We need a slide-in power supply for our rack servers: mains in, 12 V out. Two sit side by side and share the load, so a technician can pull a dead one while the server runs on the other. That has to work with one hand, no tools and under 25 N of thumb force, but not while the mains cord is still plugged in. People will also yank it while it's locked, so allow a 100 N pull.

It gives 1,200 W (100 A) on 200 to 240 V; 800 W will do on 100 to 120 V. Add 2 A of 12 V standby, 90% efficiency at full load and 10 ms of ride-through when the mains drops. Air arrives at the connector end at up to 35 °C and must leave at the cord end. It has to pass IEC 62368-1, and a 12 mm test finger mustn't reach anything that turns. Keep it under 1.05 kg. We'll build 200,000 a year at $70 or less each. We make power electronics and have a press shop: the biggest press is 80 tonnes, and assembly is by hand.

The bay is fixed. It takes a body 86.36 wide and 38.48 high, each ±0.41 mm, and 190.5 ±5.1 long. Its metal roof clears the body by 0.4 to 0.7 mm and has to earth it. The roof starts 36 mm in from the mouth; before that you may go 45 mm high. The cable tray is 32 mm in front of the mouth. The connector takes a 1.6 mm board edge, 83.5 wide, 11 proud, 2 x 32 fingers at 2.54, underside 8 mm above the body's floor. A 3 mm wide boss, 51.4 mm from the left, hangs 2.5 mm below the body's top and reaches 8 mm over its rear edge. The right wall has two catch windows 16 mm apart about mid-height, front edges 10.5 mm from the mouth. Cords have C13 plugs, 16 to 20 mm thick.

The designer's answer:

## What the numbers ask for

- **Heat.** I plan for 91% at full load: 1,200 / 0.91 − 1,200 = 119 W. With a 20 K air rise that takes 119 / (1.2 × 1,005 × 20) = 4.9 l/s.
- **Mains current.** 1,200 W at 200 V draws 6.6 A, and 800 W at 100 V about 9 A. Both suit a 10 A C14 inlet.
- **Output.** 100 A must cross the card edge. With 26 fingers each way, a finger carries 3.8 A, and 12 fingers remain for signals and standby.
- **Handling.** A 100 N pull, locked or free, and a release that the plug blocks.

## Main choices

| Question | Options | Decision |
|---|---|---|
| Fan place | Connector end: only 28 mm of height above the board, half the face of a 40 mm fan. Cord end under a flat cover: 36.9 mm, too low for a 40 mm fan. Cord end, rising through the cover | The last. The bay has no roof there, and a stock 40 x 28 fan fits |
| Output rectifiers | Schottky diodes: 0.5 V × 100 A = 50 W. MOSFETs | MOSFETs; diodes would use over a third of the 133 W that 90% allows |
| Latch | Pivoted lever with coil spring: more pieces to fit by hand. Nylon arm. Steel leaf | Steel leaf. A nylon arm as stiff is about 3.2 mm thick, and its stroke would run into the inlet's flange |
| Case | Aluminium tube, with every opening machined. Stamped steel | Stamped steel, for the $70 |
| Sheet | 1.2 or 0.8 mm | 0.8 mm. Base and cover have about 49,000 mm² of sheet; 0.4 mm more adds 0.15 kg and breaks the mass limit |

## A 40 mm fan in a 38.5 mm case

The fan stands at the left of the cord end and tops out at 41.1 mm. The cover is cut out round it, and a 45° ramp behind it guards its top edge. The hump ends 32 mm from the front, before the bay's roof starts. The fan's free flow is 30 CFM (14 l/s), so at the 4.9 l/s needed it has pressure left; whether that covers the packed inside is to be measured.

Air enters mainly through ten windows of 13.2 x 9.8 mm in the rear grille: 12.9 cm², or at most 3.8 m/s. Some also passes under the board. The main stream passes the output heat sink, the transformer and then the mains heat sink. A folded baffle steers it into the mains sink's fins.

A guard of two wire rings on two bent legs covers the fan. Its largest gap passes about 6 mm.

## Unlocking that waits for the cord

A 1 mm stainless leaf is riveted inside the right wall. Two hooks bent from its edges pass through the wall and stand 2.2 mm proud, square toward the front and ramped toward the rear. The leaf comes out beside the inlet and carries a thumb pad.

Pressing the pad toward the inlet bends the leaf until the front plate stops it after 3.4 mm. The hooks' tips then lie about 0.5 mm inside the wall. With E = 193 GPa, I = 17 × 1³ / 12 = 1.42 mm⁴, the stop 47.7 mm and the thumb 71 mm from the root, and δ = 3.4 mm plus 1 mm of preload, F = 6EIδ / (s²(3a − s)) = 19 N. At the pad's root it is 23 N. The bending stress is then at most 23 × 62 / 2.83 = 504 MPa, two thirds of the strip's 760.

The pad needs about 4.5 mm of travel to free the hooks. A 20 mm plug leaves 0.1 mm and a 16 mm plug 2.1 mm, so the cord must come out first.

## The handle and its finger room

The handle is a ribbed nylon U across the fan, with one end screwed to a tongue on the cover and the other to the front plate. It reaches 29 mm, which keeps 3 mm off the cable tray. The price is finger room: 20.4 mm to the plate, but 16 mm over the guard.

As a beam of 43.7 mm span, the grip sees 100 × 43.7 / 4 = 1,090 N·mm on a 49 mm³ section, or 22 MPa.

## Power parts and their heat

A boost stage feeds a 395 V bus, and a resonant half bridge with transformer makes 12 V. The bus capacitor is 560 µF, 25 x 60, lying down. Between 395 and 300 V it gives ½ × 560 µF × (395² − 300²) = 18.5 J, about 14 ms, or 13 ms from the ripple's trough.

Five mains devices screw to one upright extruded sink. They lose about 34 W at high line and 40 W at low line. I estimate 0.84 W/K for the sink, so it runs 40 to 48 K above its air. The sink sits at the bus's negative potential, so a film lines the cover above it.

The output rectifiers, not in the model yet, pass heat through the board and a gap pad to a second sink. A 4 x 4 x 28 copper bar joins their sources. At 78.5 A its 30 µΩ loses 0.2 W.

## Pieces, materials, processes

| Piece | Material | Process and what it asks |
|---|---|---|
| Base, cover | galvanised DX51D, 0.8 | progressive die; one bend radius but for the base's small harness lances, reliefs, drawn M3 collars in the base |
| Front plate | same, 1.0 | progressive die; thicker, since it carries the handle |
| Latch leaf | stainless 304, half hard, 1.0 | progressive die; 1 mm bend radii |
| Earthing clips | phosphor bronze, 0.1 | progressive die |
| Thumb pad | PC-ABS V0 | moulded over the leaf; holes that key it |
| Handle | PA6-GF30 V0 | moulded; draft, two slides |
| Guard | mild steel wire, 1.1 | bent or coiled, welded, then plated |
| Liners, baffle, isolators | PC V0 film | steel-rule die; the baffle is folded hot |
| Labels; gap pad | PET; silicone | steel-rule die |
| Heat sinks | aluminium 6063-T6 | extruded, sawn, drilled; fins 1 mm, along the air |
| Return bar | copper | sawn, tinned |
| Main board, control card | FR4 | main board in six heavy-copper layers |

The cover has the most cut edge, roughly 1,300 mm. At 0.8 mm and 300 MPa that is about 310 kN, well inside an 80-tonne press.

**Bought:** fan, snap-in C14 inlet and lamp, electronic and wound parts, standoffs, solder pins, screws, rivets, spacers, nylon washers, terminals and the boost switch's ceramic washer and bush.

## Order of assembly

1. Clinch eight standoffs into the base, rivet in the leaf with its pad, and stick in the liner.
2. Screw the mains devices to their sink; solder sink, wound parts, control card and return bar to the board.
3. Slide the board in under the wall's ledge and screw it down; add the output sink on its pad and spacers.
4. Fit inlet, lamp, fan and guard to the front plate; lower it in, screw it from below and connect the leads.
5. Hook the clips into the cover, stick in liner and baffle, and screw the cover on.
6. Screw on the handle, label, and test.

## Check against the brief

| Target | Verdict |
|---|---|
| Body | Met: 86.4 x 38.5 x 190.5; 38.6 high over the labels |
| Front hump, 45 mm high, 36 long | Met: 41.1 and 32 |
| 32 mm to the tray | Met: 29 |
| Card edge | Met: 83.5 wide, 11 proud, 1.6 thick, underside at 8; the fingers aren't drawn yet |
| Boss | Met: notch 3.6 at its neck, 8.5 long, 2.7 deep |
| Catch windows | Met: hooks 16 apart, 0.5 mm play |
| Earthing to the roof | Clips stand 1.0 proud, so they are squeezed 0.3 to 0.6; resistance to be tested |
| One hand, no tools, under 25 N | Not shown yet: 19 to 23 N, but a leaf 3% thicker takes 25 at the pad's root; cut the preload or hold the strip's thickness closer |
| Locked while the cord is in | Met for 16 to 20 mm plugs |
| 100 N pull | Grip at 22 MPa; front plate, latch and joints to be tested |
| 12 mm finger | Met: gaps about 6 mm |
| 1,200 W, 800 W, standby | To be tested; the standby transformer is rated 30 W, or 2.5 A |
| Load sharing, live swap | Open: the circuits that share the current and cut off a dead unit have yet to be designed in |
| 90% efficiency | Estimated 91%; to be tested |
| 10 ms ride-through | 13 ms nominal, about 10 with the capacitor 20% low; to be tested |
| Air at 35 °C | To be tested |
| IEC 62368-1 | To be tested |
| 1.05 kg | 0.91 kg, added up from the parts; to be confirmed once the board's small parts are modelled |
| $70 | Not costed, so every part must be priced before release; pre-galvanised sheet, drawn threads, snap-in parts and the one-piece latch spring serve it |

**Weak spots still open.** A 20 mm plug passes the thumb pad with only 0.1 mm, so some will rub. The pad's 0.5 mm lug should go: that leaves 0.45 mm at the pad's root, and 2.45 mm at a 16 mm plug, which still blocks the release. Finger room over the guard is tight for large hands; it needs a flatter guard or some of the 3 mm before the tray. Ride-through has no margin with a low capacitor, so it takes more capacitance or a converter that works below 300 V.

design.py (build123d, millimetres) builds the pieces and their assembly, and ends with product, the parts list, where each made piece names the folder of its shop programs. Part 1 of 2:

FILE: design.py
"""1200 W hot-plug server power supply. x runs from the left wall, y from the fan plate to the card edge, z from the floor."""
from math import acos, cos, degrees, radians, sin, sqrt, tan

from build123d import *


# Case
W, L, H = 86.4, 190.5, 38.5
T, R = 0.8, 0.8  # sheet, inner bend radius
PLATE_T = 1  # the front plate is thicker, for it carries the handle
BEND = R + T
RELIEF, RELIEF_PAST = 0.8, 0.5  # slit beside a flange, and its reach past the bend
MID = H / 2
ROOF = H - T
STEP_X, STEP_Y = 54.3, 6.3  # the inlet's panel stands back from the fan plate
EDGE_Y = PLATE_T + 0.2  # front edge of floor and cover
LIP_H, REAR_LIP_H = 7.6, 4.5  # the base's left lip, and its rear one, which lets air in under the board
LEDGE_W, LEDGE_FRONT = 4.8, 17  # the right wall's flange under the cover
CRADLES_Y, CRADLE_Z, CRADLE, CRADLE_RISE = (38, 108, 134), 31.6, (4, 6.5), 45  # lances in the right wall that carry the harness
M3, M3_FREE, COLLAR_H = 3, 3.4, 1
SINK_D, SINK_HOLE = 5.6, 4.4  # countersinks
TAB_W, TAB_PAST = 7.6, 3.6  # screw tabs: width, reach past the screw
TAB_X = 81.3
LAMP_SCREW, INLET_SCREW = (48.7, 4.9), (TAB_X, 11.2)
WALL_SCREWS = [(TAB_X, 88), (TAB_X, 185)]
COVER_SCREWS = [LAMP_SCREW, INLET_SCREW, *WALL_SCREWS]
LAMP_TAB_W = 5.6
FLOOR_SCREWS = [LAMP_SCREW, (77.4, INLET_SCREW[1])]
SIDE_SCREWS = [(60, 4.6), (178, 4.6)]  # y, z on the left wall
KEY_X, KEY_MOUTH, KEY_NECK, KEY_DEPTH, KEY_Z = 51.4, 5.8, 3.6, 8.5, 35.8  # keyhole notch for the bay's mushroom boss
GRILLE_Z, WINDOW, WINDOW_PITCH, WINDOW_Z = 11, (13.2, 9.8), (16.4, 11.2), 23.4  # the slot's grille: two rows of five windows
BROW_X, BROW_Z = 55.6, 32.6  # the cover's lip over the inlet
RAMP_W, RAMP_H = 33, 2  # guards the fan's top edge
FILM = 0.25
LABEL_T, RATING_LABEL, TEST_LABEL = 0.1, (34, 116.5, 61.5, 91.5), (70.6, 93, 10, 44)  # x, y, width, length

# Fan: 40 x 28, holes on a 32 square
FAN, FAN_DEPTH, FAN_PITCH, FAN_FLANGE, FAN_BORE, FAN_HUB, FAN_STRUT = 40, 28, 32, 4, 38, 23, 3
FAN_X, FAN_Z = 24.4, T + 0.25 + FAN / 2
FAN_ROOM = FAN + 1
FAN_HOLES = [(FAN_X + i * FAN_PITCH / 2, FAN_Z + k * FAN_PITCH / 2) for k in (1, -1) for i in (-1, 1)]
FAN_OPENING = [(18.8, 11.4), (14.2, 11.4), (11.8, 13.8), (11.8, 17.8)]  # one corner of it, from the fan's axis
EAR_X = 10.8
FAN_HOLE, FAN_SCREW, WASHER_T = 3.5, (4, 12, 6.5), 0.5  # the screw's diameter, length and head; it forms its thread in the fan
HUB_LABEL_D = 21.5

# Finger guard
WIRE, OUTER_RING, INNER_RING = 1.1, 30, 16.5
APEX_R, KINK_R, EYE_R, EYE_ANGLE, CRANK_ANGLE, CRANK_RUN = 4.2, 1.5, 2.65, 290, 55, 1.8
CRANK_RISE = 2 * KINK_R * (1 - cos(radians(CRANK_ANGLE))) + CRANK_RUN * sin(radians(CRANK_ANGLE))
CRANK_SPAN = 2 * KINK_R * sin(radians(CRANK_ANGLE)) + CRANK_RUN * cos(radians(CRANK_ANGLE))
NECK_ANGLE = degrees(acos(KINK_R / (KINK_R + EYE_R)))
LEG_RUN = FAN_PITCH / sqrt(2) - (KINK_R + EYE_R) * sin(radians(NECK_ANGLE)) - CRANK_SPAN - APEX_R
LEG_Y = -WASHER_T - WIRE / 2 - CRANK_RISE
RING_Y = LEG_Y + WIRE - 0.04  # the wires sink into each other at the welds
HALF_LEG = [("BEND", 45, APEX_R), ("FEED", LEG_RUN), ("TURN", -90), ("BEND", CRANK_ANGLE, KINK_R), ("FEED", CRANK_RUN), ("TURN", 180),
            ("BEND", CRANK_ANGLE, KINK_R), ("TURN", -90), ("BEND", NECK_ANGLE, KINK_R), ("TURN", 180), *[("BEND", EYE_ANGLE / 2, EYE_R)] * 2]

# Handle
GRIP_X, GRIP_REACH, GRIP_BAND, GRIP_T, GRIP_R = (1.7, 54), 29, 8.6, 5, 16
GRIP_RIM, GRIP_RIB, GRIP_WEB, GRIP_PITCH, GRIP_DRAFT = 1.3, 1.3, 2, 9.1, 1
BLOCK, BOSS_D, BOSS_X = (3.2, 7.7, 11.6), 6.6, 8.4  # left end
TONGUE_H, HANDLE_SCREW_Y, PILOT = 8.4, -4, 2.5  # the cover's tongue lies in the block
FOOT_T, FOOT_Z, FOOT_SCREW, GUSSET = 2, 9.5, (49.4, 13), (1.2, 6)

# Inlet, IEC 60320 C14
INLET_X, INLET_FLANGE, INLET_CUT, INLET_BEHIND = 66.9, (24, 31, 4.6), (20, 27.5), 16
RECESS, RECESS_DEPTH, BLADE, BLADE_L, INLET_TAB = (16.3, 24.25), 18, (4, 2), 13.5, 7
POLES = {"line": (2, -7), "neutral": (2, 7), "earth": (-2, 0)}  # seen from the cord with earth on top, line is on the left
LAMP_AT, LAMP_HOLE, BEZEL, LED_D = (48.2, 30.3), 6.4, (7.8, 1.2), 5

# Latch
LEAF_T, LEAF_H, LEAF_FRONT, LEAF_ROOT, LEAF_END = 1, 17, -7, 54, 77.5
REST_Y, REST_D, REST_H = 15, 3, 0.5  # the leaf lies on a dimple in the wall, so that the hooks' ramps start inside it
LEAF_X = W - T - REST_H - LEAF_T / 2
JOG, JOG_ANGLE, RIVETS_Y, RIVET_D, SEAT_D = 1.6, 20, (61.5, 72.5), 2.5, 6.5
HOOK_Y, HOOK_LAND, HOOK_OUT, HOOK_PITCH = (11, 19), 1.5, 2.2, LEAF_H - LEAF_T
LATCH_SWING, LATCH_PRELOAD = 4.1, 1
STOP_X = LEAF_X - LEAF_T / 2 - (LEAF_ROOT - STEP_Y) * tan(radians(LATCH_SWING))
PAD_X, PAD_Y, PAD, PAD_TAPER = 79.5, -8, (4, 18, 18.4), 0.55
LUG, LUG_RAMP = (0.5, 5, 4), 2.5  # proud, high, long
TANG, TANG_HOLE = (16, 14.5), 3  # length and height inside the pad, holes that key it

# Earthing clips
CLIPS_X, CLIP_Y, CLIP_W, CLIP_T, CLIP_SPAN, CLIP_SLOPE, CLIP_FOOT, CLIP_SLOT = (15, 33), 41, 4.6, 0.1, 8.6, 12, 0.4, (5.2, 1.4)

# Boards and what stands on them
BOARD_Z, BOARD_T, BOARD_W, BOARD_FRONT, CARD_EDGE = 8, 1.6, 83.5, 33, 11  # the slot's card edge: 2 x 32 fingers at 2.54
BOARD_NOTCH = (80.5, 83)  # room for the latch
DECK = BOARD_Z + BOARD_T
BOARD_SCREWS, BOARD_HOLE = [(8, 37.5), (66.5, 36.8), (20, 94.5), (49.5, 125.5), (66.5, 184)], 3.2
STANDOFF_D, EARTH_AT = 4.2, (50.5, 15)
CARD_X, CARD_Y, CARD_ENDS, CARD_H = 5.5, 97, (-28, 22), 24
HEADER_PITCH, HEADER_Z, HEADER_X = 2.54, 4, 9.6
HEADER = {n: (n - 9.5) * HEADER_PITCH for n in (1, 2, 3, 4, 5, 6, 7, 8, 9, 11, 13, 14, 17)}  # pins are left out beside 400 V
FIN, FIN_PITCH, PIN_D, PIN_L, PIN_GRIP, LEAD_PLAY, LEAD_OUT = 1, 3.2, 2, 6.5, 3.5, 0.3, 1.2
KNURL = (2.08, 3)  # it bites into the sink
MAINS_SINK = dict(x=47, y=80, length=76, web=4, depth=17.5, lift=4.5, setback=2.5)  # its foot stands back from the devices' pads
CLAMP_Z, CLAMP_GAP = 17.4, 3.6  # the devices' screws end between two fins
MAINS_FINS = [CLAMP_Z + k * ((CLAMP_GAP + FIN) / 2 + n * FIN_PITCH) for k, count in ((-1, 5), (1, 3)) for n in range(count)]
MAINS_PINS = [(-MAINS_SINK["setback"] - MAINS_SINK["web"] / 2, y) for y in (-34, 26)]
SINK_PINS = [(MAINS_SINK["x"] + x, MAINS_SINK["y"] + y) for x, y in MAINS_PINS]
STAGE_X = 24  # transformer, rectifiers and output sink lie in line
OUTPUT_SINK = dict(y=168.6, length=23, width=41.6, web=3.5, fins=8, pitch=3.9, depth=22)
OUTPUT_HOLES = [(-18, 0), (18, 0)]
SINK_SCREWS = [(STAGE_X + x, OUTPUT_SINK["y"] + y) for x, y in OUTPUT_HOLES]
SUPPORTS = [*BOARD_SCREWS, *SINK_SCREWS]
GAP_PAD_T, SPACER = 1, (6, 0.8)  # the screws squeeze the pad down to the spacers
BAR, BAR_Y = (28, 4, 4), 167.3  # joins the rectifiers' sources under the board
TO220, BRIDGE, BULK = (4.7, 10.5, 2.7), (3.5, 22, 18.5), (25, 60)
BARE_TO220, TAB_BORE, CERAMIC = (4.5, 10, 1.3), 3.7, (0.6, 12, 18)  # the boost switch has a metal tab, and lies on a ceramic washer
BUSH_FLANGE, BUSH_SHANK = (6, 1.2), (3.5, 1.7)  # it parts that tab from its screw
SWITCH_PITCH = 4.25  # the switches' leads stand wide, for creepage
LEADS = {  # pad, x, y, diameter
    "Switch": [(n + 2, 2.7, n * SWITCH_PITCH, 0.9) for n in (-1, 0, 1)],
    "Boost switch": [(n + 2, CERAMIC[0] + 2.5, n * SWITCH_PITCH, 0.9) for n in (-1, 0, 1)],
    "Boost diode": [(1, 2.7, -2.54, 0.9), (2, 2.7, 2.54, 0.9)],  # TO-220: the cathode, pin 1, is on the left of the marked face
    "Bridge": [(n + 1, 2, (n - 1.5) * 5.08, 1.2) for n in range(4)],
    "Filter choke": [(1, 7.5, -4, 1.2), (2, 7.5, 4, 1.2), (3, -7.5, -4, 1.2), (4, -7.5, 4, 1.2)],
    "Boost choke": [(1, -5, 8, 1.3), (2, 5, -8, 1.3)],
    "Bulk capacitor": [(1, -5, BULK[1] / 2 + 2.5, 1), (2, 5, BULK[1] / 2 + 2.5, 1)],
    "Transformer": [(1, 7, -14.5, 1.3), (2, -7, -14.5, 1.3), *[(4, 4.8 * k, 15.6, 2) for k in (0, -1, 1)],
                    *[(4 + n, 12.6 * n + 2.9 * k, 14.6, 2) for n in (-1, 1) for k in (0, -1, 1)]],
    "Standby transformer": [*[(n + 1, (n - 1.5) * 5, -7.5, 0.8) for n in range(4)], (5, -5, 7.5, 0.8), (6, 5, 7.5, 0.8)],
}
PARTS = {
    "Q1": ("Boost switch", MAINS_SINK["x"], 48.5), "Q2": ("Switch", MAINS_SINK["x"], 98.5), "Q3": ("Switch", MAINS_SINK["x"], 112),
    "D2": ("Boost diode", MAINS_SINK["x"], 61.5), "D1": ("Bridge", MAINS_SINK["x"], 80),
    "L1": ("Filter choke", 66.5, 60.3), "L2": ("Boost choke", 15.5, 54.5), "C1": ("Bulk capacitor", 68, 105.5),
    "T1": ("Transformer", STAGE_X, 139), "T2": ("Standby transformer", 73.6, 149.5),
}
TAB_FACE = CERAMIC[0] + BARE_TO220[2]
CLAMPED = {ref: {"Bridge": BRIDGE[0], "Boost switch": TAB_FACE + BUSH_FLANGE[1]}.get(name, TO220[2]) for ref, (name, x, y) in PARTS.items() if x == MAINS_SINK["x"]}
MAINS_TABS, TAB_LEGS, TAB_HOLE = {"line": (76.3, 36.3), "neutral": (56.5, 36.3)}, (-2.54, 2.54), 1.4  # 6.3 mm push-on tabs
PLUG_X, FAN_PLUG_Y, LAMP_PLUG_Y, PLUG_PITCH = 80.5, 164, 175.5, 2
LINER, TOP_LINER = (43.5, 97.5, 81, 131), (40, 108, 74.5, 146)  # x, y, width, length
CEILING = ROOF - CLIP_T - FILM  # the top liner lies on its adhesive, over the clips' feet
BAFFLE_Y, BAFFLE_T, BAFFLE_FLANGE = 120, 0.5, 12
BAFFLE_EDGE = [(10, 25), (28.5, 25), (28.5, 35.5), (47.5, 35.5), (47.5, 13), (54.5, 13), (54.5, 28), (61, 34.5)]  # x, z: open at the fins, and round the capacitor
HARNESS_D = 3.6

UP = (Align.CENTER, Align.CENTER, Align.MIN)
DOWN = (Align.CENTER, Align.CENTER, Align.MAX)


def across(y):
    """The x, z plane at y; it faces the front."""
    return Plane.XZ.offset(-y)


def block(x, y, z):
    return Solid.make_box(x[1] - x[0], y[1] - y[0], z[1] - z[0], Plane((x[0], y[0], z[0])))


def strip(plane, points, width, t=T, r=R):
    """Bent sheet along a middle line, from the plane along its normal."""
    points = [Vector(p) for p in points]
    ways = [(b - a).normalized() for a, b in zip(points, points[1:])]
    with BuildSketch(plane) as section:
        with BuildLine():
            for side in (t / 2, -t / 2):
                aside = [Vector(-way.Y, way.X) * side for way in ways]
                at = points[0] + aside[0]
                for n, corner in enumerate(points[1:-1]):
                    reach = (r + t / 2) * tan(radians(ways[n].get_angle(ways[n + 1]) / 2))
                    start, end = corner - ways[n] * reach + aside[n], corner + ways[n + 1] * reach + aside[n + 1]
                    Line(at, start)
                    TangentArc(start, at := end, tangent=ways[n])
                Line(at, points[-1] + aside[-1])
            for n in (0, -1):
                Line(points[n] + aside[n], points[n] - aside[n])
        make_face()
    return Solid.extrude(section.sketch.face(), plane.z_dir * width)


def turned(profile, at=(0, 0, 0), toward=(0, 0, 1)):
    """An r, z profile revolved about an axis."""
    with BuildPart() as body:
        with BuildSketch(Plane.XZ):
            Polygon(*profile, align=None)
        revolve()
    return Plane(at, z_dir=toward).location * body.part


def countersink(at, inward):
    depth = (SINK_D - SINK_HOLE) / 2
    return turned([(0, 0), (SINK_D / 2, 0), (SINK_HOLE / 2, depth), (SINK_HOLE / 2, T), (0, T)], at, inward)


def collar(at, inward, t=T):
    """A drawn collar behind a hole that is tapped M3."""
    return turned([(M3 / 2, t), ((M3 + t) / 2, t), ((M3 + t) / 2, t + COLLAR_H), (M3 / 2, t + COLLAR_H)], at, inward)


def emboss(at, inward, d, h):
    """Its outside, and the hollow behind it."""
    return [turned([(0, lift), (d / 2 + h, lift), (d / 2, lift + h), (0, lift + h)], at, inward) for lift in (T, 0)]


def hole(at, inward, d, t=T):
    return Solid.make_cylinder(d / 2, t, Plane(at, z_dir=inward))


# Where each piece of sheet is formed: the point on its outer face and the way into it
BASE_COLLARS = [((x, y, ROOF), (0, 0, -1)) for x, y in WALL_SCREWS] + [((T, y, z), (1, 0, 0)) for y, z in SIDE_SCREWS]
BASE_SINKS = [((x, y, 0), (0, 0, 1)) for x, y in FLOOR_SCREWS]
RIVET_SEATS = [((W, y, MID), (-1, 0, 0)) for y in RIVETS_Y]
LEAF_REST = ((W, REST_Y, MID), (-1, 0, 0))
CRADLES = [((W, y, CRADLE_Z), (-1, 0, 0)) for y in CRADLES_Y]
PLATE_COLLARS = ([((x, y, ROOF), (0, 0, -1)) for x, y in (LAMP_SCREW, INLET_SCREW)] + [((x, y, T), (0, 0, 1)) for x, y in FLOOR_SCREWS]
                 + [((FOOT_SCREW[0], 0, FOOT_SCREW[1]), (0, 1, 0))])
COVER_SINKS = [((x, y, H), (0, 0, -1)) for x, y in COVER_SCREWS] + [((0, y, z), (1, 0, 0)) for y, z in (*SIDE_SCREWS, (HANDLE_SCREW_Y, MID))]


def make_base():
    with BuildPart() as base:
        add(strip(across(L), [(1.5 * T, LIP_H), (1.5 * T, T / 2), (W - T / 2, T / 2), (W - T / 2, ROOF)], L - EDGE_Y))
        add(block((STEP_X - 2 * T, W), (0, STEP_Y - T), (0, H)), mode=Mode.SUBTRACT)
        add(block((STEP_X - 2 * T, STOP_X + 0.4), (0, STEP_Y + EDGE_Y), (0, H)), mode=Mode.SUBTRACT)
        lip = (6, W - 6)  # rear lip under the card edge
        add(block((lip[0] - RELIEF, lip[1] + RELIEF), (L - BEND - RELIEF_PAST, L), (0, T)), mode=Mode.SUBTRACT)
        add(strip(Plane.YZ.offset(lip[0]), [(L - 4, T / 2), (L - T / 2, T / 2), (L - T / 2, REAR_LIP_H)], lip[1] - lip[0]))
        end = WALL_SCREWS[-1][1] + TAB_W / 2  # ledge, with a tab at each screw
        add(block((W - T, W), (LEDGE_FRONT - RELIEF, L), (ROOF - BEND - RELIEF_PAST, H)), mode=Mode.SUBTRACT)
        add(strip(across(end), [(W - T / 2, ROOF - 4), (W - T / 2, ROOF - T / 2), (W - LEDGE_W, ROOF - T / 2)], end - LEDGE_FRONT))
        add([block((x - TAB_PAST, W - BEND), (y - TAB_W / 2, y + TAB_W / 2), (ROOF - T, ROOF)) for x, y in WALL_SCREWS])
        (width, length), lean = CRADLE, radians(CRADLE_RISE)
        for y in CRADLES_Y:
            root = Vector(W - T / 2, CRADLE_Z - length / 2)
            add(block((W - T, W), (y - width / 2, y + width / 2), (root.Y - 0.5, root.Y + length)), mode=Mode.SUBTRACT)
            add(strip(across(y + width / 2), [root - (0, 1), root, root + Vector(-sin(lean), cos(lean)) * length], width, r=T / 2))
        with BuildSketch(Plane.YZ.offset(W)):  # slots for the hooks
            with Locations([(sum(HOOK_Y) / 2, MID + k * (HOOK_PITCH - LEAF_T) / 2) for k in (-1, 1)]):
                RectangleRounded(HOOK_Y[1] - HOOK_Y[0] + 1, 2 * LEAF_T + 0.8, 0.4)
        extrude(amount=-T, mode=Mode.SUBTRACT)
        for outside, hollow in [emboss(*seat, SEAT_D, JOG) for seat in RIVET_SEATS] + [emboss(*LEAF_REST, REST_D, REST_H)]:  # the seats sink the rivet heads below the wall
            add(outside)
            add(hollow, mode=Mode.SUBTRACT)
        add([hole((W - JOG, y, MID), (-1, 0, 0), RIVET_D + 0.1) for y in RIVETS_Y], mode=Mode.SUBTRACT)
        add([hole((x, y, 0), (0, 0, 1), STANDOFF_D) for x, y in (*SUPPORTS, EARTH_AT)], mode=Mode.SUBTRACT)
        add([hole(*c, M3) for c in BASE_COLLARS] + [countersink(*c) for c in BASE_SINKS], mode=Mode.SUBTRACT)
        add([collar(*c) for c in BASE_COLLARS])
    return base.part


def make_front_plate():
    t, top, right, left = PLATE_T, ROOF - R, W - T - 0.2, T + 0.4
    with BuildPart() as plate:
        add(strip(Plane.XY, [(left, t / 2), (STEP_X - t / 2, t / 2), (STEP_X - t / 2, STEP_Y + t / 2), (right, STEP_Y + t / 2)], top, t))
        with BuildSketch(across(t)):  # ears for the upper fan screws
            with Locations([(FAN_X + i * (FAN_ROOM / 2 + EAR_X) / 2, FAN_Z + FAN / 2 - 3) for i in (-1, 1)]):
                RectangleRounded(FAN_ROOM / 2 - EAR_X, 6, 0.8)
        extrude(amount=t)
        with BuildSketch(across(t)):  # air opening, open at the top
            ear = [*FAN_OPENING[:3], (FAN_OPENING[2][0], 16.8), (EAR_X, 17.8), (EAR_X, FAN)]
            side = [(x, -z) for x, z in reversed(FAN_OPENING)] + ear
            with Locations((FAN_X, FAN_Z)):
                opening = Polygon(*side, *[(-x, z) for x, z in reversed(side)], align=None)
            fillet(opening.vertices(), 1.2)
            with Locations(FAN_HOLES):
                Circle((FAN_SCREW[0] + 0.3) / 2)
            with Locations(LAMP_AT):
                Circle(LAMP_HOLE / 2)
        extrude(amount=t, mode=Mode.SUBTRACT)
        with BuildSketch(across(STEP_Y + t)):
            with Locations((INLET_X, MID)):
                RectangleRounded(*INLET_CUT, 1)
            with Locations((STOP_X + 5, 0)):  # the latch's window; its edge stops the stroke
                RectangleRounded(10, 2 * (MID + LEAF_H / 2 + 0.5), 0.5)
        extrude(amount=t, mode=Mode.SUBTRACT)
        for (x, y, z), (_, _, way) in PLATE_COLLARS[:4]:  # screw tabs above, feet below
            face, width = (0, LAMP_TAB_W) if x < STEP_X else (STEP_Y, TAB_W)
            x0, x1 = (x - width / 2, x + width / 2) if x < STEP_X else (x - width / 2, right if way < 0 else STOP_X)
            root, flat = z + way * (R + t + RELIEF_PAST), z + way * t / 2
            add(block((x0 - t, x1 + t), (face, face + t), sorted((root, z - way * T))), mode=Mode.SUBTRACT)
            add(strip(Plane.YZ.offset(x0), [(face + t / 2, root), (face + t / 2, flat), (y + TAB_PAST, flat)], x1 - x0, t))
        add([hole(*c, M3, t) for c in PLATE_COLLARS], mode=Mode.SUBTRACT)
        add([collar(*c, t) for c in PLATE_COLLARS])
    return plate.part

def make_cover():
    right, mid = W - 0.6, H - T / 2
    fan_back, brow_y = PLATE_T + FAN_DEPTH + 1, STEP_Y - T / 2
    with BuildPart() as cover:
        add(strip(across(L - BEND - RELIEF_PAST), [(T / 2, 0.3), (T / 2, mid), (right, mid)], L - BEND - RELIEF_PAST - EDGE_Y))
        add(block((0, T), (L - 4, L), (0.3, H - BEND - RELIEF_PAST)))
        with BuildSketch(Plane.YZ):  # tongue for the handle
            with Locations((-BLOCK[1] / 2 + 1, MID)):
                RectangleRounded(BLOCK[1] + 2, TONGUE_H, 0.8)
        extrude(amount=T)
        add(block((FAN_X - FAN_ROOM / 2, FAN_X + FAN_ROOM / 2), (0, fan_back), (ROOF, H)), mode=Mode.SUBTRACT)
        ramp_y = fan_back + RAMP_H
        add(block((FAN_X - RAMP_W / 2 - RELIEF, FAN_X + RAMP_W / 2 + RELIEF), (0, ramp_y + 1), (ROOF, H)), mode=Mode.SUBTRACT)
        add(strip(Plane.YZ.offset(FAN_X - RAMP_W / 2), [(ramp_y + 2, mid), (ramp_y, mid), (fan_back - 0.4, mid + RAMP_H + 0.4)], RAMP_W))
        add(block((STEP_X - 0.3, W), (0, STEP_Y + R + RELIEF_PAST), (ROOF, H)), mode=Mode.SUBTRACT)
        add(strip(Plane.YZ.offset(BROW_X), [(STEP_Y + 3, mid), (brow_y, mid), (brow_y, BROW_Z)], W - T - 0.1 - BROW_X))
        with BuildSketch(across(STEP_Y)):  # the lip runs round the inlet's flange
            with Locations((INLET_X, MID)):
                RectangleRounded(INLET_FLANGE[0] + 0.4, INLET_FLANGE[1] + 0.4, 1.6)
            with Locations((BROW_X, BROW_Z)):
                Polygon((0, 0), (4, 0), (0, 4), align=None)
        extrude(amount=T, mode=Mode.SUBTRACT)
        grille = (BEND + RELIEF_PAST, W - T - 0.2)
        add(strip(Plane.YZ.offset(grille[0]), [(L - 4, mid), (L - T / 2, mid), (L - T / 2, GRILLE_Z)], grille[1] - grille[0]))
        with BuildSketch(across(L)):
            with Locations((sum(grille) / 2, WINDOW_Z)):
                with GridLocations(*WINDOW_PITCH, 5, 2):
                    RectangleRounded(*WINDOW, 0.6)
        extrude(amount=T, mode=Mode.SUBTRACT)
        with BuildSketch(Plane.XY.offset(H)):  # keyhole notch
            side = [(KEY_MOUTH / 2, 1), (KEY_MOUTH / 2, -2.4), (KEY_NECK / 2, -3.8), (KEY_NECK / 2, -5.6), (KEY_MOUTH / 2, -6.7), (KEY_MOUTH / 2, -KEY_DEPTH)]
            with Locations((KEY_X, L)):
                key = Polygon(*[(-x, y) for x, y in side], *reversed(side), align=None)
            fillet(key.vertices(), 0.6)
        extrude(amount=KEY_Z - H, mode=Mode.SUBTRACT)
        with BuildSketch(Plane.XY.offset(H)):
            with Locations([(x, CLIP_Y + k * (CLIP_SPAN + CLIP_SLOT[1]) / 2) for x in CLIPS_X for k in (-1, 1)]):
                RectangleRounded(*CLIP_SLOT, 0.4)
        extrude(amount=-T, mode=Mode.SUBTRACT)
        add([countersink(*c) for c in COVER_SINKS], mode=Mode.SUBTRACT)
    return cover.part


def make_tang():
    """The end of the leaf that the pad is moulded on; y = 0 is the pad's root."""
    with BuildPart() as tang:
        with BuildSketch(Plane.YZ):
            outline = Rectangle(*TANG, align=(Align.MAX, Align.CENTER))
            fillet(outline.vertices().group_by(Axis.X)[0], 1)
            with Locations([(-TANG[0] * 2 / 3, k * TANG[1] / 4) for k in (-1, 1)]):
                Circle(TANG_HOLE / 2, mode=Mode.SUBTRACT)
        extrude(amount=LEAF_T / 2, both=True)
    return tang.part


def make_latch_leaf():
    t, low, cross = LEAF_T, MID - LEAF_H / 2, LEAF_FRONT + LEAF_T / 2
    jog_start, seat = LEAF_ROOT + 0.5, W - T - JOG - t / 2
    jog_end = jog_start + (LEAF_X - seat) / tan(radians(JOG_ANGLE))
    with BuildPart() as leaf:
        add(strip(Plane.XY.offset(low), [(seat, LEAF_END), (seat, jog_end), (LEAF_X, jog_start), (LEAF_X, cross), (PAD_X, cross), (PAD_X, PAD_Y - 0.5)], LEAF_H, t, t))
        add(block((PAD_X - t, PAD_X + t), (PAD_Y - 1, PAD_Y), (0, H)), mode=Mode.SUBTRACT)
        with Locations((PAD_X, PAD_Y, MID)):
            add(make_tang())
        for k in (-1, 1):  # hooks: square to the front, ramped to the rear
            z = MID + k * HOOK_PITCH / 2
            root = z - k * (1.5 * t + 0.3)
            add(block((LEAF_X - t, W), (HOOK_Y[0] - t, HOOK_Y[1] + t), sorted((root, MID + k * LEAF_H))), mode=Mode.SUBTRACT)
            add(strip(across(HOOK_Y[1]), [(LEAF_X, root), (LEAF_X, z), (W + HOOK_OUT, z)], HOOK_Y[1] - HOOK_Y[0], t, t))
        with BuildSketch(Plane.XY.offset(low)):
            Polygon((LEAF_X + 1.5 * t, HOOK_Y[1]), (W + HOOK_OUT, HOOK_Y[0] + HOOK_LAND), (W + HOOK_OUT, HOOK_Y[1]), align=None)
        extrude(amount=LEAF_H, mode=Mode.SUBTRACT)
        add([hole((W - T - JOG, y, MID), (-1, 0, 0), RIVET_D + 0.1, t) for y in RIVETS_Y], mode=Mode.SUBTRACT)
    return leaf.part


def make_thumb_pad():
    with BuildPart() as pad:
        with BuildSketch(Plane.XZ):
            RectangleRounded(PAD[0] + 0.3, PAD[2], 1.4)
        extrude(amount=PAD[1], taper=PAD_TAPER)
        fillet(pad.edges().group_by(Axis.Y)[0], 1)
        with BuildSketch():  # lug on the inner face, ramped toward the plug
            face, (proud, high, long) = -PAD[0] / 2, LUG
            Polygon((face + 0.3, 0), (face - proud, 0), (face - proud, LUG_RAMP - long), (face, -long), (face + 0.3, -long), align=None)
        extrude(amount=high / 2, both=True)
        with BuildSketch(Plane.XZ):  # ribs under the thumb
            with Locations((PAD[0] / 2, 0)):
                with GridLocations(0, 1.8, 1, 8):
                    Circle(0.55)
        extrude(amount=PAD[1] - 3, taper=1)
        add(make_tang(), mode=Mode.SUBTRACT)
    return pad.part


def make_clip():
    """Both ends curl round the web between two slots of the cover; z = 0 is the cover's underside."""
    r = T / 2
    corner = CLIP_SPAN / 2 + (r + CLIP_T / 2) / tan(radians(CLIP_SLOPE / 2))
    side = [(CLIP_SPAN / 2 - CLIP_FOOT, -CLIP_T / 2), (corner, -CLIP_T / 2)]
    crest = (0, corner * tan(radians(CLIP_SLOPE)) - CLIP_T / 2)
    with BuildPart() as clip:
        add(strip(Plane.YZ.offset(-CLIP_W / 2), [*side, crest, *[(-y, z) for y, z in reversed(side)]], CLIP_W, CLIP_T, r))
    return clip.part


def grip_outline(inset):
    with BuildSketch() as outline:
        with Locations((sum(GRIP_X) / 2, inset - GRIP_REACH)):
            u = Rectangle(GRIP_X[1] - GRIP_X[0] - 2 * inset, GRIP_REACH - inset, align=(Align.CENTER, Align.MIN))
        fillet(u.vertices().group_by(Axis.Y)[0], GRIP_R - inset)
    return outline.sketch


def handle_cores():
    """The tongue's channel with its screw hole, and the hole in the foot."""
    channel = block((-1, T), (-BLOCK[1] - 1, 1), (-TONGUE_H / 2 - 0.15, TONGUE_H / 2 + 0.15))
    pilot = Solid.make_cylinder(PILOT / 2, BOSS_X, Plane((0, HANDLE_SCREW_Y, 0), z_dir=(1, 0, 0)))
    return channel + pilot, Solid.make_cylinder(M3_FREE / 2, FOOT_T, Plane((FOOT_SCREW[0], -FOOT_T, FOOT_SCREW[1] - MID), z_dir=(0, 1, 0)))


def make_handle():
    """z = 0 is its middle plane, where the mould parts."""
    middle, knee = sum(GRIP_X) / 2, GRIP_R - GRIP_REACH
    foot_x, foot_w, foot_h = FOOT_SCREW[0], 2 * (GRIP_X[1] - FOOT_SCREW[0]), MID - FOOT_Z
    with BuildPart() as handle:
        with BuildSketch():
            add(grip_outline(0))
            add(grip_outline(GRIP_BAND), mode=Mode.SUBTRACT)
        extrude(amount=GRIP_T / 2, both=True)
        fillet([e for e in handle.edges().filter_by(Plane.XY) if abs(e.center().Z) > 1 and e.center().Y < -1], 0.7)
        with BuildSketch(mode=Mode.PRIVATE) as pockets:
            add(grip_outline(GRIP_RIM))
            add(grip_outline(GRIP_BAND - GRIP_RIM), mode=Mode.SUBTRACT)
            with Locations([(middle + i * GRIP_PITCH, -GRIP_REACH) for i in (-1, 0, 1)]):
                Rectangle(GRIP_RIB, 2 * GRIP_BAND, mode=Mode.SUBTRACT)
            for x, angle in ((GRIP_X[0] + GRIP_R, 222), (GRIP_X[1] - GRIP_R, -42), (GRIP_X[1] - GRIP_R, 0)):
                with Locations(Location((x, knee), angle)):
                    Rectangle(GRIP_R, GRIP_RIB, align=(Align.MIN, Align.CENTER), mode=Mode.SUBTRACT)
            with Locations((GRIP_X[0], 0)):
                Rectangle(2 * GRIP_BAND, 2 * (BLOCK[1] + 1.8), mode=Mode.SUBTRACT)
            with Locations((GRIP_X[1], 0)):
                Rectangle(2 * GRIP_BAND, 2 * (FOOT_T + 0.4), mode=Mode.SUBTRACT)
        for k in (-1, 1):
            extrude(pockets.sketch.moved(Location((0, 0, k * GRIP_WEB / 2))), amount=GRIP_T, dir=(0, 0, k), mode=Mode.SUBTRACT)
        add(block((0, 2 * GRIP_BAND), (-BLOCK[1], 0), (-GRIP_T, GRIP_T)), mode=Mode.SUBTRACT)
        with BuildSketch():  # left end: block, collar and screw boss
            Rectangle(*BLOCK[:2], align=(Align.MIN, Align.MAX))
        extrude(amount=BLOCK[2] / 2, both=True, taper=GRIP_DRAFT)
        with BuildSketch():
            with Locations((GRIP_X[0], -BLOCK[1])):
                Rectangle(GRIP_BAND, 1.8, align=(Align.MIN, Align.CENTER))
        extrude(amount=BOSS_D / 2 + 0.2, both=True, taper=GRIP_DRAFT)
        with BuildSketch(Plane.YZ.offset(T)):
            with Locations((HANDLE_SCREW_Y, 0)):
                Circle(BOSS_D / 2)
        extrude(amount=BOSS_X - T)
        with BuildSketch():  # right end: foot and gussets
            with Locations((foot_x, -FOOT_T / 2)):
                Rectangle(foot_w, FOOT_T)
            with Locations([(foot_x + i * (foot_w - GUSSET[0]) / 2, -GUSSET[1] / 2) for i in (-1, 1)]):
                Rectangle(*GUSSET)
        extrude(amount=-foot_h, taper=0.6)
        with BuildSketch(Plane.YZ.offset(GRIP_X[1] - foot_w)):
            Polygon((-GUSSET[1], -GRIP_T / 2), (-GUSSET[1], -foot_h), (-FOOT_T - 0.6, -foot_h), align=None)
        extrude(amount=foot_w, mode=Mode.SUBTRACT)
        add(handle_cores(), mode=Mode.SUBTRACT)
    return handle.part


def half_leg():
    """The guard leg's centre line from its apex to the end of the upper eye, and where it then heads and bends."""
    at, heading, toward, edges = Vector(-APEX_R * (sqrt(2) - 1), 0, 0), Vector(0, 0, 1), Vector(-1, 0, 0), []
    for word, amount, *radius in HALF_LEG:
        if word == "FEED":
            edges.append(Edge.make_line(at, at := at + heading * amount))
        elif word == "TURN":
            toward = toward.rotate(Axis((0, 0, 0), heading), amount)
        else:
            centre, spin, start = at + toward * radius[0], Axis((0, 0, 0), heading.cross(toward)), at
            crest = centre - toward.rotate(spin, amount / 2) * radius[0]
            heading, toward = heading.rotate(spin, amount), toward.rotate(spin, amount)
            at = centre - toward * radius[0]
            edges.append(Edge.make_three_point_arc(start, crest, at))
    return Wire(edges), at, heading, toward


def make_guard_leg():
    path = half_leg()[0]
    with BuildPart() as leg:
        with BuildSketch(Plane(path @ 0, z_dir=path % 0)):
            Circle(WIRE / 2)
        sweep(path=path)
        mirror(about=Plane.XY)
    return leg.part


def make_ring(d):
    with BuildPart() as ring:
        Torus(d / 2, WIRE / 2)
    return ring.part


def make_flat(width, length, t, holes=()):
    """Isolators, liners and labels."""
    with BuildPart() as flat:
        with BuildSketch():
            RectangleRounded(width, length, 1)
            for at in holes:
                with Locations(at):
                    Circle(STANDOFF_D / 2 + 0.2, mode=Mode.SUBTRACT)
        extrude(amount=t)
    return flat.part


def make_isolator():
    return make_flat(FAN_DEPTH - 0.5, ROOF - T, FILM)


def make_liner():
    x0, y0, width, length = LINER
    return make_flat(width, length, FILM, [(x - x0, y - y0) for x, y in SUPPORTS if y < y0 + length / 2])


def make_top_liner():
    return make_flat(*TOP_LINER[2:], FILM)


def make_baffle():
    """It hangs from the top liner and shuts the lanes beside the mains sink, so that the air passes its fins."""
    t, left, right, low = BAFFLE_T, BAFFLE_EDGE[0][0], BAFFLE_EDGE[-1][0], min(z for x, z in BAFFLE_EDGE)
    with BuildPart() as baffle:
        add(strip(Plane.YZ.offset(left), [(BAFFLE_Y - BAFFLE_FLANGE, CEILING - t / 2), (BAFFLE_Y - t / 2, CEILING - t / 2), (BAFFLE_Y - t / 2, low)], right - left, t, t))
        with BuildSketch(across(BAFFLE_Y)):
            outline = Polygon(*BAFFLE_EDGE, (right, H), (left, H), align=None)
            fillet(outline.vertices().filter_by_position(Axis.Y, low, CEILING - 2 * t), 0.5)
        extrude(amount=BAFFLE_FLANGE, mode=Mode.INTERSECT)
    return baffle.part


def make_gap_pad():
    with BuildPart() as pad:
        with BuildSketch() as outline:
            Rectangle(OUTPUT_SINK["width"], OUTPUT_SINK["length"])
            with Locations(OUTPUT_HOLES):
                Rectangle(SPACER[0] + 1, SPACER[0] + 1, mode=Mode.SUBTRACT)
            fillet(outline.vertices(), 1)
        extrude(amount=GAP_PAD_T)
    return pad.part


def make_rating_label():
    return make_flat(*RATING_LABEL[2:], LABEL_T)


def make_test_label():
    return make_flat(*TEST_LABEL[2:], LABEL_T)


def make_hub_label():
    with BuildPart() as label:
        Cylinder(HUB_LABEL_D / 2, LABEL_T, align=UP)
    return label.part


def make_mains_sink():
    """The devices lie on x = 0, the foot on z = 0."""
    web, depth, lift, setback = (MAINS_SINK[size] for size in ("web", "depth", "lift", "setback"))
    left = (Align.MAX, Align.MIN)
    with BuildPart() as sink:
        with BuildSketch(Plane.XZ):
            with Locations((0, lift)):
                Rectangle(web, max(MAINS_FINS) + FIN / 2 - lift, align=left)
            with Locations((-setback, 0)):
                Rectangle(web, sorted(MAINS_FINS)[1] + FIN / 2, align=left)
            with Locations([(-web, z - FIN / 2) for z in MAINS_FINS]):
                Rectangle(depth - web, FIN, align=left)
        extrude(amount=MAINS_SINK["length"] / 2, both=True)
        with BuildSketch(Plane.YZ):
            with Locations([(PARTS[ref][2] - MAINS_SINK["y"], CLAMP_Z) for ref in CLAMPED]):
                Circle(M3 / 2)
        extrude(amount=-web, mode=Mode.SUBTRACT)
        with Locations(MAINS_PINS):
            Cylinder(PIN_D / 2, PIN_GRIP + 1, align=UP, mode=Mode.SUBTRACT)
    return sink.part


def make_output_sink():
    with BuildPart() as sink:
        with BuildSketch(Plane.XZ):
            Rectangle(OUTPUT_SINK["width"], OUTPUT_SINK["web"], align=UP[1:])
            with GridLocations(OUTPUT_SINK["pitch"], 0, OUTPUT_SINK["fins"], 1):
                Rectangle(FIN, OUTPUT_SINK["depth"], align=UP[1:])
        extrude(amount=OUTPUT_SINK["length"] / 2, both=True)
        with Locations(OUTPUT_HOLES):
            Cylinder(M3_FREE / 2, OUTPUT_SINK["web"], align=UP, mode=Mode.SUBTRACT)
    return sink.part


def make_return_bar():
    with BuildPart() as bar:
        Box(*BAR)
    return bar.part


def board_outline():
    x0, x1, (notch_x, notch_y), end = (W - BOARD_W) / 2, (W + BOARD_W) / 2, BOARD_NOTCH, L + CARD_EDGE
    return [(x0, BOARD_FRONT), (notch_x, BOARD_FRONT), (notch_x, notch_y), (x1, notch_y + x1 - notch_x), (x1, end - 1), (x1 - 1, end), (x0 + 1, end), (x0, end - 1)]


def make_main_board():
    holes = [(x + u, y + v, d + LEAD_PLAY) for name, x, y in PARTS.values() for _, u, v, d in LEADS[name]]
    holes += [(x, y, BOARD_HOLE) for x, y in SUPPORTS] + [(x, y, PIN_D + LEAD_PLAY) for x, y in SINK_PINS]
    holes += [(HEADER_X, CARD_Y + y, 1) for y in HEADER.values()] + [(x + u, y, TAB_HOLE) for x, y in MAINS_TABS.values() for u in TAB_LEGS]
    with BuildPart() as board:
        with BuildSketch():
            Polygon(*board_outline(), align=None)
            for x, y, d in holes:
                with Locations((x, y)):
                    Circle(d / 2, mode=Mode.SUBTRACT)
        extrude(amount=BOARD_T)
    return board.part


def make_control_card():
    with BuildPart() as card:
        with BuildSketch():
            with Locations((CARD_ENDS[0], 0)):
                Rectangle(CARD_ENDS[1] - CARD_ENDS[0], CARD_H, align=Align.MIN)
            with Locations([(x, HEADER_Z) for x in HEADER.values()]):
                Circle(0.5, mode=Mode.SUBTRACT)
        extrude(amount=BOARD_T)
    return card.part


# Bought parts


def make_fan_frame():
    with BuildPart() as frame:
        with BuildSketch(Plane.XY, Plane.XY.offset(FAN_DEPTH - FAN_FLANGE)):
            RectangleRounded(FAN, FAN, 3.8)
        extrude(amount=FAN_FLANGE)
        with BuildSketch():
            Circle(FAN / 2 - 0.1)
            with GridLocations(FAN_PITCH, FAN_PITCH, 2, 2):
                Circle(3.7)
        extrude(amount=FAN_DEPTH)
        with BuildSketch():
            Circle(FAN_BORE / 2)
            with GridLocations(FAN_PITCH, FAN_PITCH, 2, 2):
                Circle(FAN_HOLE / 2)
        extrude(amount=FAN_DEPTH, mode=Mode.SUBTRACT)
        with BuildSketch():  # motor base and struts
            Circle(FAN_HUB / 2)
            with PolarLocations((FAN_HUB + FAN_BORE) / 4, 4, start_angle=15):
                Rectangle(10.2, 1, rotation=30)
            Circle(FAN / 2 - 0.5, mode=Mode.INTERSECT)
        extrude(amount=FAN_STRUT)
    return frame.part


def make_fan_rotor():
    low, high, tip = FAN_STRUT + 0.4, FAN_DEPTH - 1, FAN_BORE / 2 - 0.5
    with BuildPart() as blade:
        for r, lean in ((FAN_HUB / 2 - 3, 62), (tip + 1, 42)):
            with BuildSketch(Plane((r, 0, high - 7), (0, cos(radians(lean)), sin(radians(lean))), (1, 0, 0))):
                Rectangle(12 / sin(radians(lean)), 0.9)
        loft()
        Cylinder(tip, high, align=UP, mode=Mode.INTERSECT)
    with BuildPart() as rotor:
        with Locations((0, 0, low)):
            Cylinder(FAN_HUB / 2, high - low, align=UP)
        fillet(rotor.edges().group_by(Axis.Z)[-1], 1.5)
        with PolarLocations(0, 5):
            add(blade.part)
    return rotor.part

def make_inlet():
    """The flange's back lies on z = 0, the cord comes from +z, the earth blade lies to -x."""
    a, b, corner = RECESS[0] / 2, RECESS[1] / 2, 4.7
    with BuildPart() as inlet:
        with BuildSketch():
            RectangleRounded(*INLET_FLANGE[:2], 1.6)
        extrude(amount=INLET_FLANGE[2])
        fillet(inlet.edges().group_by(Axis.Z)[-1], 0.4)
        with BuildSketch():
            RectangleRounded(INLET_CUT[0] - 0.2, INLET_CUT[1] - 0.2, 1.2)
        extrude(amount=-INLET_BEHIND)
        with BuildSketch(Plane.XY.offset(INLET_FLANGE[2])):
            recess = Polygon((a, -b), (a, b), (corner - a, b), (-a, b - corner), (-a, corner - b), (corner - a, -b), align=None)
            fillet(recess.vertices().group_by(Axis.X)[-1], 2.5)
        extrude(amount=-RECESS_DEPTH, mode=Mode.SUBTRACT)
        for k in (-1, 1):  # snaps
            with BuildSketch(Plane.YZ):
                y = k * INLET_CUT[1] / 2
                Polygon((y - k * 0.5, -PLATE_T), (y + k * 0.6, -PLATE_T), (y - k * 0.5, -PLATE_T - 7), align=None)
            extrude(amount=3, both=True)
        with Locations([(*at, -INLET_BEHIND) for at in POLES.values()]):
            Box(BLADE[0], T, 2 * INLET_BEHIND, mode=Mode.SUBTRACT)
    return inlet.part


def make_blade(length):
    floor = INLET_FLANGE[2] - RECESS_DEPTH
    with BuildPart() as blade:
        with Locations((0, 0, floor)):
            Box(*BLADE, length - 2, align=UP)
        extrude(blade.faces().sort_by(Axis.Z)[-1], amount=2, taper=18)
        with Locations((0, 0, floor)):
            Box(BLADE[0], T, INLET_BEHIND + floor + INLET_TAB, align=DOWN)
    return blade.part


def make_lamp_holder():
    r, bore = LAMP_HOLE / 2, LED_D / 2
    with BuildPart() as holder:
        add(turned([(bore, -5), (r - 0.2, -5), (r + 0.3, -PLATE_T), (r - 0.05, -PLATE_T), (r - 0.05, 0), (BEZEL[0] / 2, 0), (BEZEL[0] / 2, BEZEL[1]), (bore, BEZEL[1])]))
        fillet(holder.edges().group_by(Axis.Z)[-1].sort_by(SortBy.RADIUS)[-1], 0.7)
        with Locations([(i * (r + 0.3), 0, -PLATE_T) for i in (-1, 1)]):  # it catches above and below only
            Box(1, LAMP_HOLE, 4, align=DOWN, mode=Mode.SUBTRACT)
    return holder.part


def make_lamp():
    with BuildPart() as lamp:
        with Locations((0, 0, -5)):
            Cylinder(LED_D / 2, 8.6, align=UP)
            Cylinder(LED_D / 2 + 0.4, 1, align=DOWN)
        fillet(lamp.edges().group_by(Axis.Z)[-1], LED_D / 2 - 0.1)
        with Locations((-1.27, 0, -6), (1.27, 0, -6)):
            Box(0.5, 0.5, 4, align=DOWN)
    return lamp.part


def cross_recess(top, across_wings, depth):
    with BuildPart() as recess:
        with BuildSketch(Plane.XY.offset(top)):
            Rectangle(across_wings, 0.8)
            Rectangle(0.8, across_wings)
            Rectangle(1.5, 1.5, rotation=45)
        extrude(amount=-depth)
        add(turned([(0, top), (across_wings / 2 + 0.2, top), (0.5, top - depth), (0, top - depth)]), mode=Mode.INTERSECT)
    return recess.part


def make_pan_screw(d, length, head=5.6):
    with BuildPart() as screw:
        Cylinder(head / 2, 2.4, align=UP)
        fillet(screw.edges().group_by(Axis.Z)[-1], 1.4)
        Cylinder(d / 2, length, align=DOWN)
        add(cross_recess(2.4, 3.4, 1.8), mode=Mode.SUBTRACT)
    return screw.part


def make_flat_screw(length):
    depth = (SINK_D - SINK_HOLE) / 2
    with BuildPart() as screw:
        add(turned([(0, 0), (SINK_D / 2, 0), (SINK_HOLE / 2, -depth), (M3 / 2, -depth - 0.15), (M3 / 2, -length), (0, -length)]))
        add(cross_recess(0, 3, 1.5), mode=Mode.SUBTRACT)
    return screw.part


def make_washer(bore, d, t):
    with BuildPart() as washer:
        Cylinder(d / 2, t, align=UP)
        Cylinder(bore / 2, t, align=UP, mode=Mode.SUBTRACT)
    return washer.part


def make_standoff():
    """Its head is pressed flush into the floor."""
    with BuildPart() as standoff:
        Cylinder(STANDOFF_D / 2, BOARD_Z, align=UP)
        Cylinder(STANDOFF_D / 2 + 0.06, T, align=UP)
        Cylinder(M3 / 2, BOARD_Z, align=UP, mode=Mode.SUBTRACT)
    return standoff.part


def make_solder_pin():
    with BuildPart() as pin:
        Cylinder(PIN_D / 2, PIN_L, align=UP)
        with Locations((0, 0, PIN_L)):
            Cylinder(KNURL[0] / 2, KNURL[1], align=DOWN)
    return pin.part


def make_rivet():
    with BuildPart() as rivet:
        Cylinder(RIVET_D / 2, T + LEAF_T, align=DOWN)
        for z, k in ((0, 1), (-T - LEAF_T, -1)):
            add(turned([(0, 0), (2.2, 0), (1.9, 0.7), (1.1, 1.3), (0, 1.5)], (0, 0, z), (0, 0, k)))
    return rivet.part


def make_earth_lug():
    with BuildPart() as lug:
        with BuildSketch():
            Circle(3.3)
            Rectangle(3.4, 6, align=(Align.CENTER, Align.MIN))
            Circle(1.6, mode=Mode.SUBTRACT)
        extrude(amount=0.8)
        with BuildSketch(across(4.7)):
            with Locations((0, 2)):
                Circle(2)
                Circle(1.2, mode=Mode.SUBTRACT)
        extrude(amount=-5)
    return lug.part


def leads(name, top):
    return [Solid.make_cylinder(d / 2, top + BOARD_T + LEAD_OUT, Plane((x, y, -BOARD_T - LEAD_OUT))) for _, x, y, d in LEADS[name]]


def make_device(name):
    """A full-pack TO-220, or the bridge; its back lies on x = 0."""
    with BuildPart() as device:
        if name == "Bridge":
            add(block((0, BRIDGE[0]), (-BRIDGE[1] / 2, BRIDGE[1] / 2), (CLAMP_Z + 3.7 - BRIDGE[2], CLAMP_Z + 3.7)))
        else:
            add(block((0, TO220[0]), (-TO220[1] / 2, TO220[1] / 2), (CLAMP_Z - 12.7, CLAMP_Z - 3.4)))
            add(block((0, TO220[2]), (-TO220[1] / 2, TO220[1] / 2), (CLAMP_Z - 3.4, CLAMP_Z + 3.3)))
        add(Solid.make_cylinder(1.6, 5, Plane((0, 0, CLAMP_Z), z_dir=(1, 0, 0))), mode=Mode.SUBTRACT)
        add(leads(name, 6))
    return device.part


def make_boost_switch():
    """A TO-220 with a metal tab; the sink's face is x = 0."""
    back, (t, width, _) = CERAMIC[0], BARE_TO220
    with BuildPart() as switch:
        add(block((back, back + t), (-width / 2, width / 2), (CLAMP_Z - 12.9, CLAMP_Z - 3.7)))
        add(block((back, TAB_FACE), (-width / 2, width / 2), (CLAMP_Z - 3.7, CLAMP_Z + 2.8)))
        add(hole((0, 0, CLAMP_Z), (1, 0, 0), TAB_BORE, TAB_FACE), mode=Mode.SUBTRACT)
        add(leads("Boost switch", 6))
    return switch.part


def make_ceramic_washer():
    t, width, length = CERAMIC
    top = CLAMP_Z + 4.3
    with BuildPart() as washer:
        add(block((0, t), (-width / 2, width / 2), (top - length, top)))
        add(hole((0, 0, CLAMP_Z), (1, 0, 0), TAB_BORE, t), mode=Mode.SUBTRACT)
    return washer.part


def make_bush():
    """Its flange bears on z = 0."""
    with BuildPart() as bush:
        Cylinder(BUSH_FLANGE[0] / 2, BUSH_FLANGE[1], align=UP)
        Cylinder(BUSH_SHANK[0] / 2, BUSH_SHANK[1], align=DOWN)
        Hole(M3 / 2 + 0.05)
    return bush.part


def make_choke(name, d, width, plane):
    """A wound toroid that stands on a base."""
    with BuildPart() as choke:
        with BuildSketch(plane):
            with Locations((0, d / 2 + 1)):
                Circle(d / 2)
                Circle(d / 6, mode=Mode.SUBTRACT)
        extrude(amount=width / 2, both=True)
        fillet(choke.edges().filter_by(GeomType.CIRCLE), d / 8)
        with BuildSketch(plane):
            Rectangle(d - 2, 1.5, align=(Align.CENTER, Align.MIN))
        extrude(amount=width / 2, both=True)
        add(leads(name, 1))
    return choke.part


def make_transformer(name, width, length, height):
    """A ferrite frame round the winding, on a pin base."""
    with BuildPart() as transformer:
        with Locations((0, 0, 1.5)):
            Box(width, 0.6 * length, height - 1.5, align=UP)
        with Locations((0, 0, height / 2 + 0.75)):
            Box(0.8 * width, length, 0.62 * height, mode=Mode.SUBTRACT)
            Cylinder(0.38 * width, 0.62 * height)
        Box(width, length, 1.5, align=UP)
        add(leads(name, 1))
    return transformer.part


def make_bulk_capacitor():
    d, length = BULK
    with BuildPart() as capacitor:
        with Locations((0, 0, d / 2)):
            Cylinder(d / 2, length, rotation=(90, 0, 0))
        fillet(capacitor.edges().filter_by(GeomType.CIRCLE), 1)
        add(leads("Bulk capacitor", d / 2))
        for _, x, y, lead in LEADS["Bulk capacitor"]:
            add(block((x - 0.6, x + 0.6), (length / 2, y + 0.6), (d / 2 - 0.5, d / 2 + 0.5)))
    return capacitor.part


def make_header():
    """Angled pins from the main board to the control card."""
    reach, half = HEADER_X - CARD_X + LEAD_OUT, 0.32
    with BuildPart() as header:
        with Locations((0, HEADER[1] - HEADER_PITCH / 2)):
            Box(HEADER_PITCH, max(HEADER) * HEADER_PITCH, HEADER_PITCH, align=(Align.CENTER, Align.MIN, Align.MIN))
        with BuildSketch(*[across(y + half) for y in HEADER.values()]):
            Polygon((half, -BOARD_T - LEAD_OUT), (half, HEADER_Z + half), (-reach, HEADER_Z + half), (-reach, HEADER_Z - half), (-half, HEADER_Z - half), (-half, -BOARD_T - LEAD_OUT), align=None)
        extrude(amount=2 * half)
    return header.part


def facing_front(x, y, z):
    return Location((x, y, z), (90, 0, 0))


def driven(at, inward):
    """The place of a screw whose head bears at a point."""
    return Plane(at, z_dir=-Vector(inward)).location


def on_board(ref):
    return Location((*PARTS[ref][1:], DECK))


def copies(name, first, last=None):
    return [f"{name}-{n}" for n in (range(first, last + 1) if last else range(1, first + 1))]


if __name__ == "__main__":
    fan = Location((FAN_X, PLATE_T, FAN_Z), (-90, 0, 0))
    inlet = facing_front(INLET_X, STEP_Y, MID)
    lamp = facing_front(LAMP_AT[0], 0, LAMP_AT[1])
    leg, clip, rivet, switch, blade = make_guard_leg(), make_clip(), make_rivet(), make_device("Switch"), make_blade(BLADE_L)
    case_screw, screw, device_screw, fan_screw = make_flat_screw(4), make_pan_screw(M3, 6), make_pan_screw(M3, 8), make_pan_screw(*FAN_SCREW)
    standoff, washer, pin, isolator = make_standoff(), make_washer(FAN_SCREW[0] + 0.1, 7, WASHER_T), make_solder_pin(), make_isolator()
    spacer, sink_screw, sink_z = make_washer(BOARD_HOLE, *SPACER), make_pan_screw(M3, 10), DECK + SPACER[1]

    assembly = Compound(children=[
        Location() * make_base(),  # Base-1
        Location() * make_front_plate(),  # Front plate-1
        Location() * make_cover(),  # Cover-1
        Location() * make_latch_leaf(),  # Latch leaf-1
        Location((PAD_X, PAD_Y, MID)) * make_thumb_pad(),  # Thumb pad-1
        *[driven((W - JOG, y, MID), (-1, 0, 0)) * rivet for y in RIVETS_Y],  # Rivet
        Location((0, 0, MID)) * make_handle(),  # Handle-1
        *[Location((x, CLIP_Y, ROOF)) * clip for x in CLIPS_X],  # Earthing clip
        fan * make_fan_frame(),  # Fan frame-1
        fan * make_fan_rotor(),  # Fan rotor-1
        facing_front(FAN_X, PLATE_T, FAN_Z) * make_hub_label(),  # Hub label-1
        *[Plane((FAN_X + i * FAN / 2, PLATE_T + FAN_DEPTH / 2, MID + T), (0, 1, 0), (i, 0, 0)).location * isolator for i in (-1, 1)],  # Fan isolator
        *[Location((FAN_X, LEG_Y, FAN_Z), (0, angle, 0)) * leg for angle in (0, 180)],  # Guard leg
        facing_front(FAN_X, RING_Y, FAN_Z) * make_ring(OUTER_RING),  # Outer ring-1
        facing_front(FAN_X, RING_Y, FAN_Z) * make_ring(INNER_RING),  # Inner ring-1
        *[facing_front(x, 0, z) * washer for x, z in FAN_HOLES],  # Guard washer
        *[facing_front(x, -WASHER_T - WIRE, z) * fan_screw for x, z in FAN_HOLES],  # Fan screw
        inlet * make_inlet(),  # Inlet-1
        *[inlet * Location(POLES[pole]) * blade for pole in ("line", "neutral")],  # Inlet blade
        inlet * Location(POLES["earth"]) * make_blade(BLADE_L + 3),  # Earth blade-1
        lamp * make_lamp_holder(),  # Lamp holder-1
        lamp * make_lamp(),  # Lamp-1
        *[driven(*sink) * case_screw for sink in (*COVER_SINKS[:-1], *BASE_SINKS)],  # Case screw
        driven(*COVER_SINKS[-1]) * make_flat_screw(8),  # Handle screw-1
        *[Location((x, y, 0)) * standoff for x, y in (*SUPPORTS, EARTH_AT)],  # Standoff
        *[Location((x, y, DECK)) * screw for x, y in BOARD_SCREWS],  # Screw
        Location((*EARTH_AT, BOARD_Z + 0.8)) * screw,  # Screw-6
        facing_front(FOOT_SCREW[0], -FOOT_T, FOOT_SCREW[1]) * screw,  # Screw-7
        Location((*EARTH_AT, BOARD_Z)) * make_earth_lug(),  # Earth lug-1
        Location((*LINER[:2], T)) * make_liner(),  # Liner-1
        Location((*TOP_LINER[:2], CEILING)) * make_top_liner(),  # Top liner-1
        Location() * make_baffle(),  # Air baffle-1
        Location((*RATING_LABEL[:2], H)) * make_rating_label(),  # Rating label-1
        Location((*TEST_LABEL[:2], H)) * make_test_label(),  # Test label-1
        Location((0, 0, BOARD_Z)) * make_main_board(),  # Main board-1
        Plane((CARD_X, CARD_Y, DECK), (0, 1, 0), (1, 0, 0)).location * make_control_card(),  # Control card-1
        Location((HEADER_X, CARD_Y, DECK)) * make_header(),  # Header-1
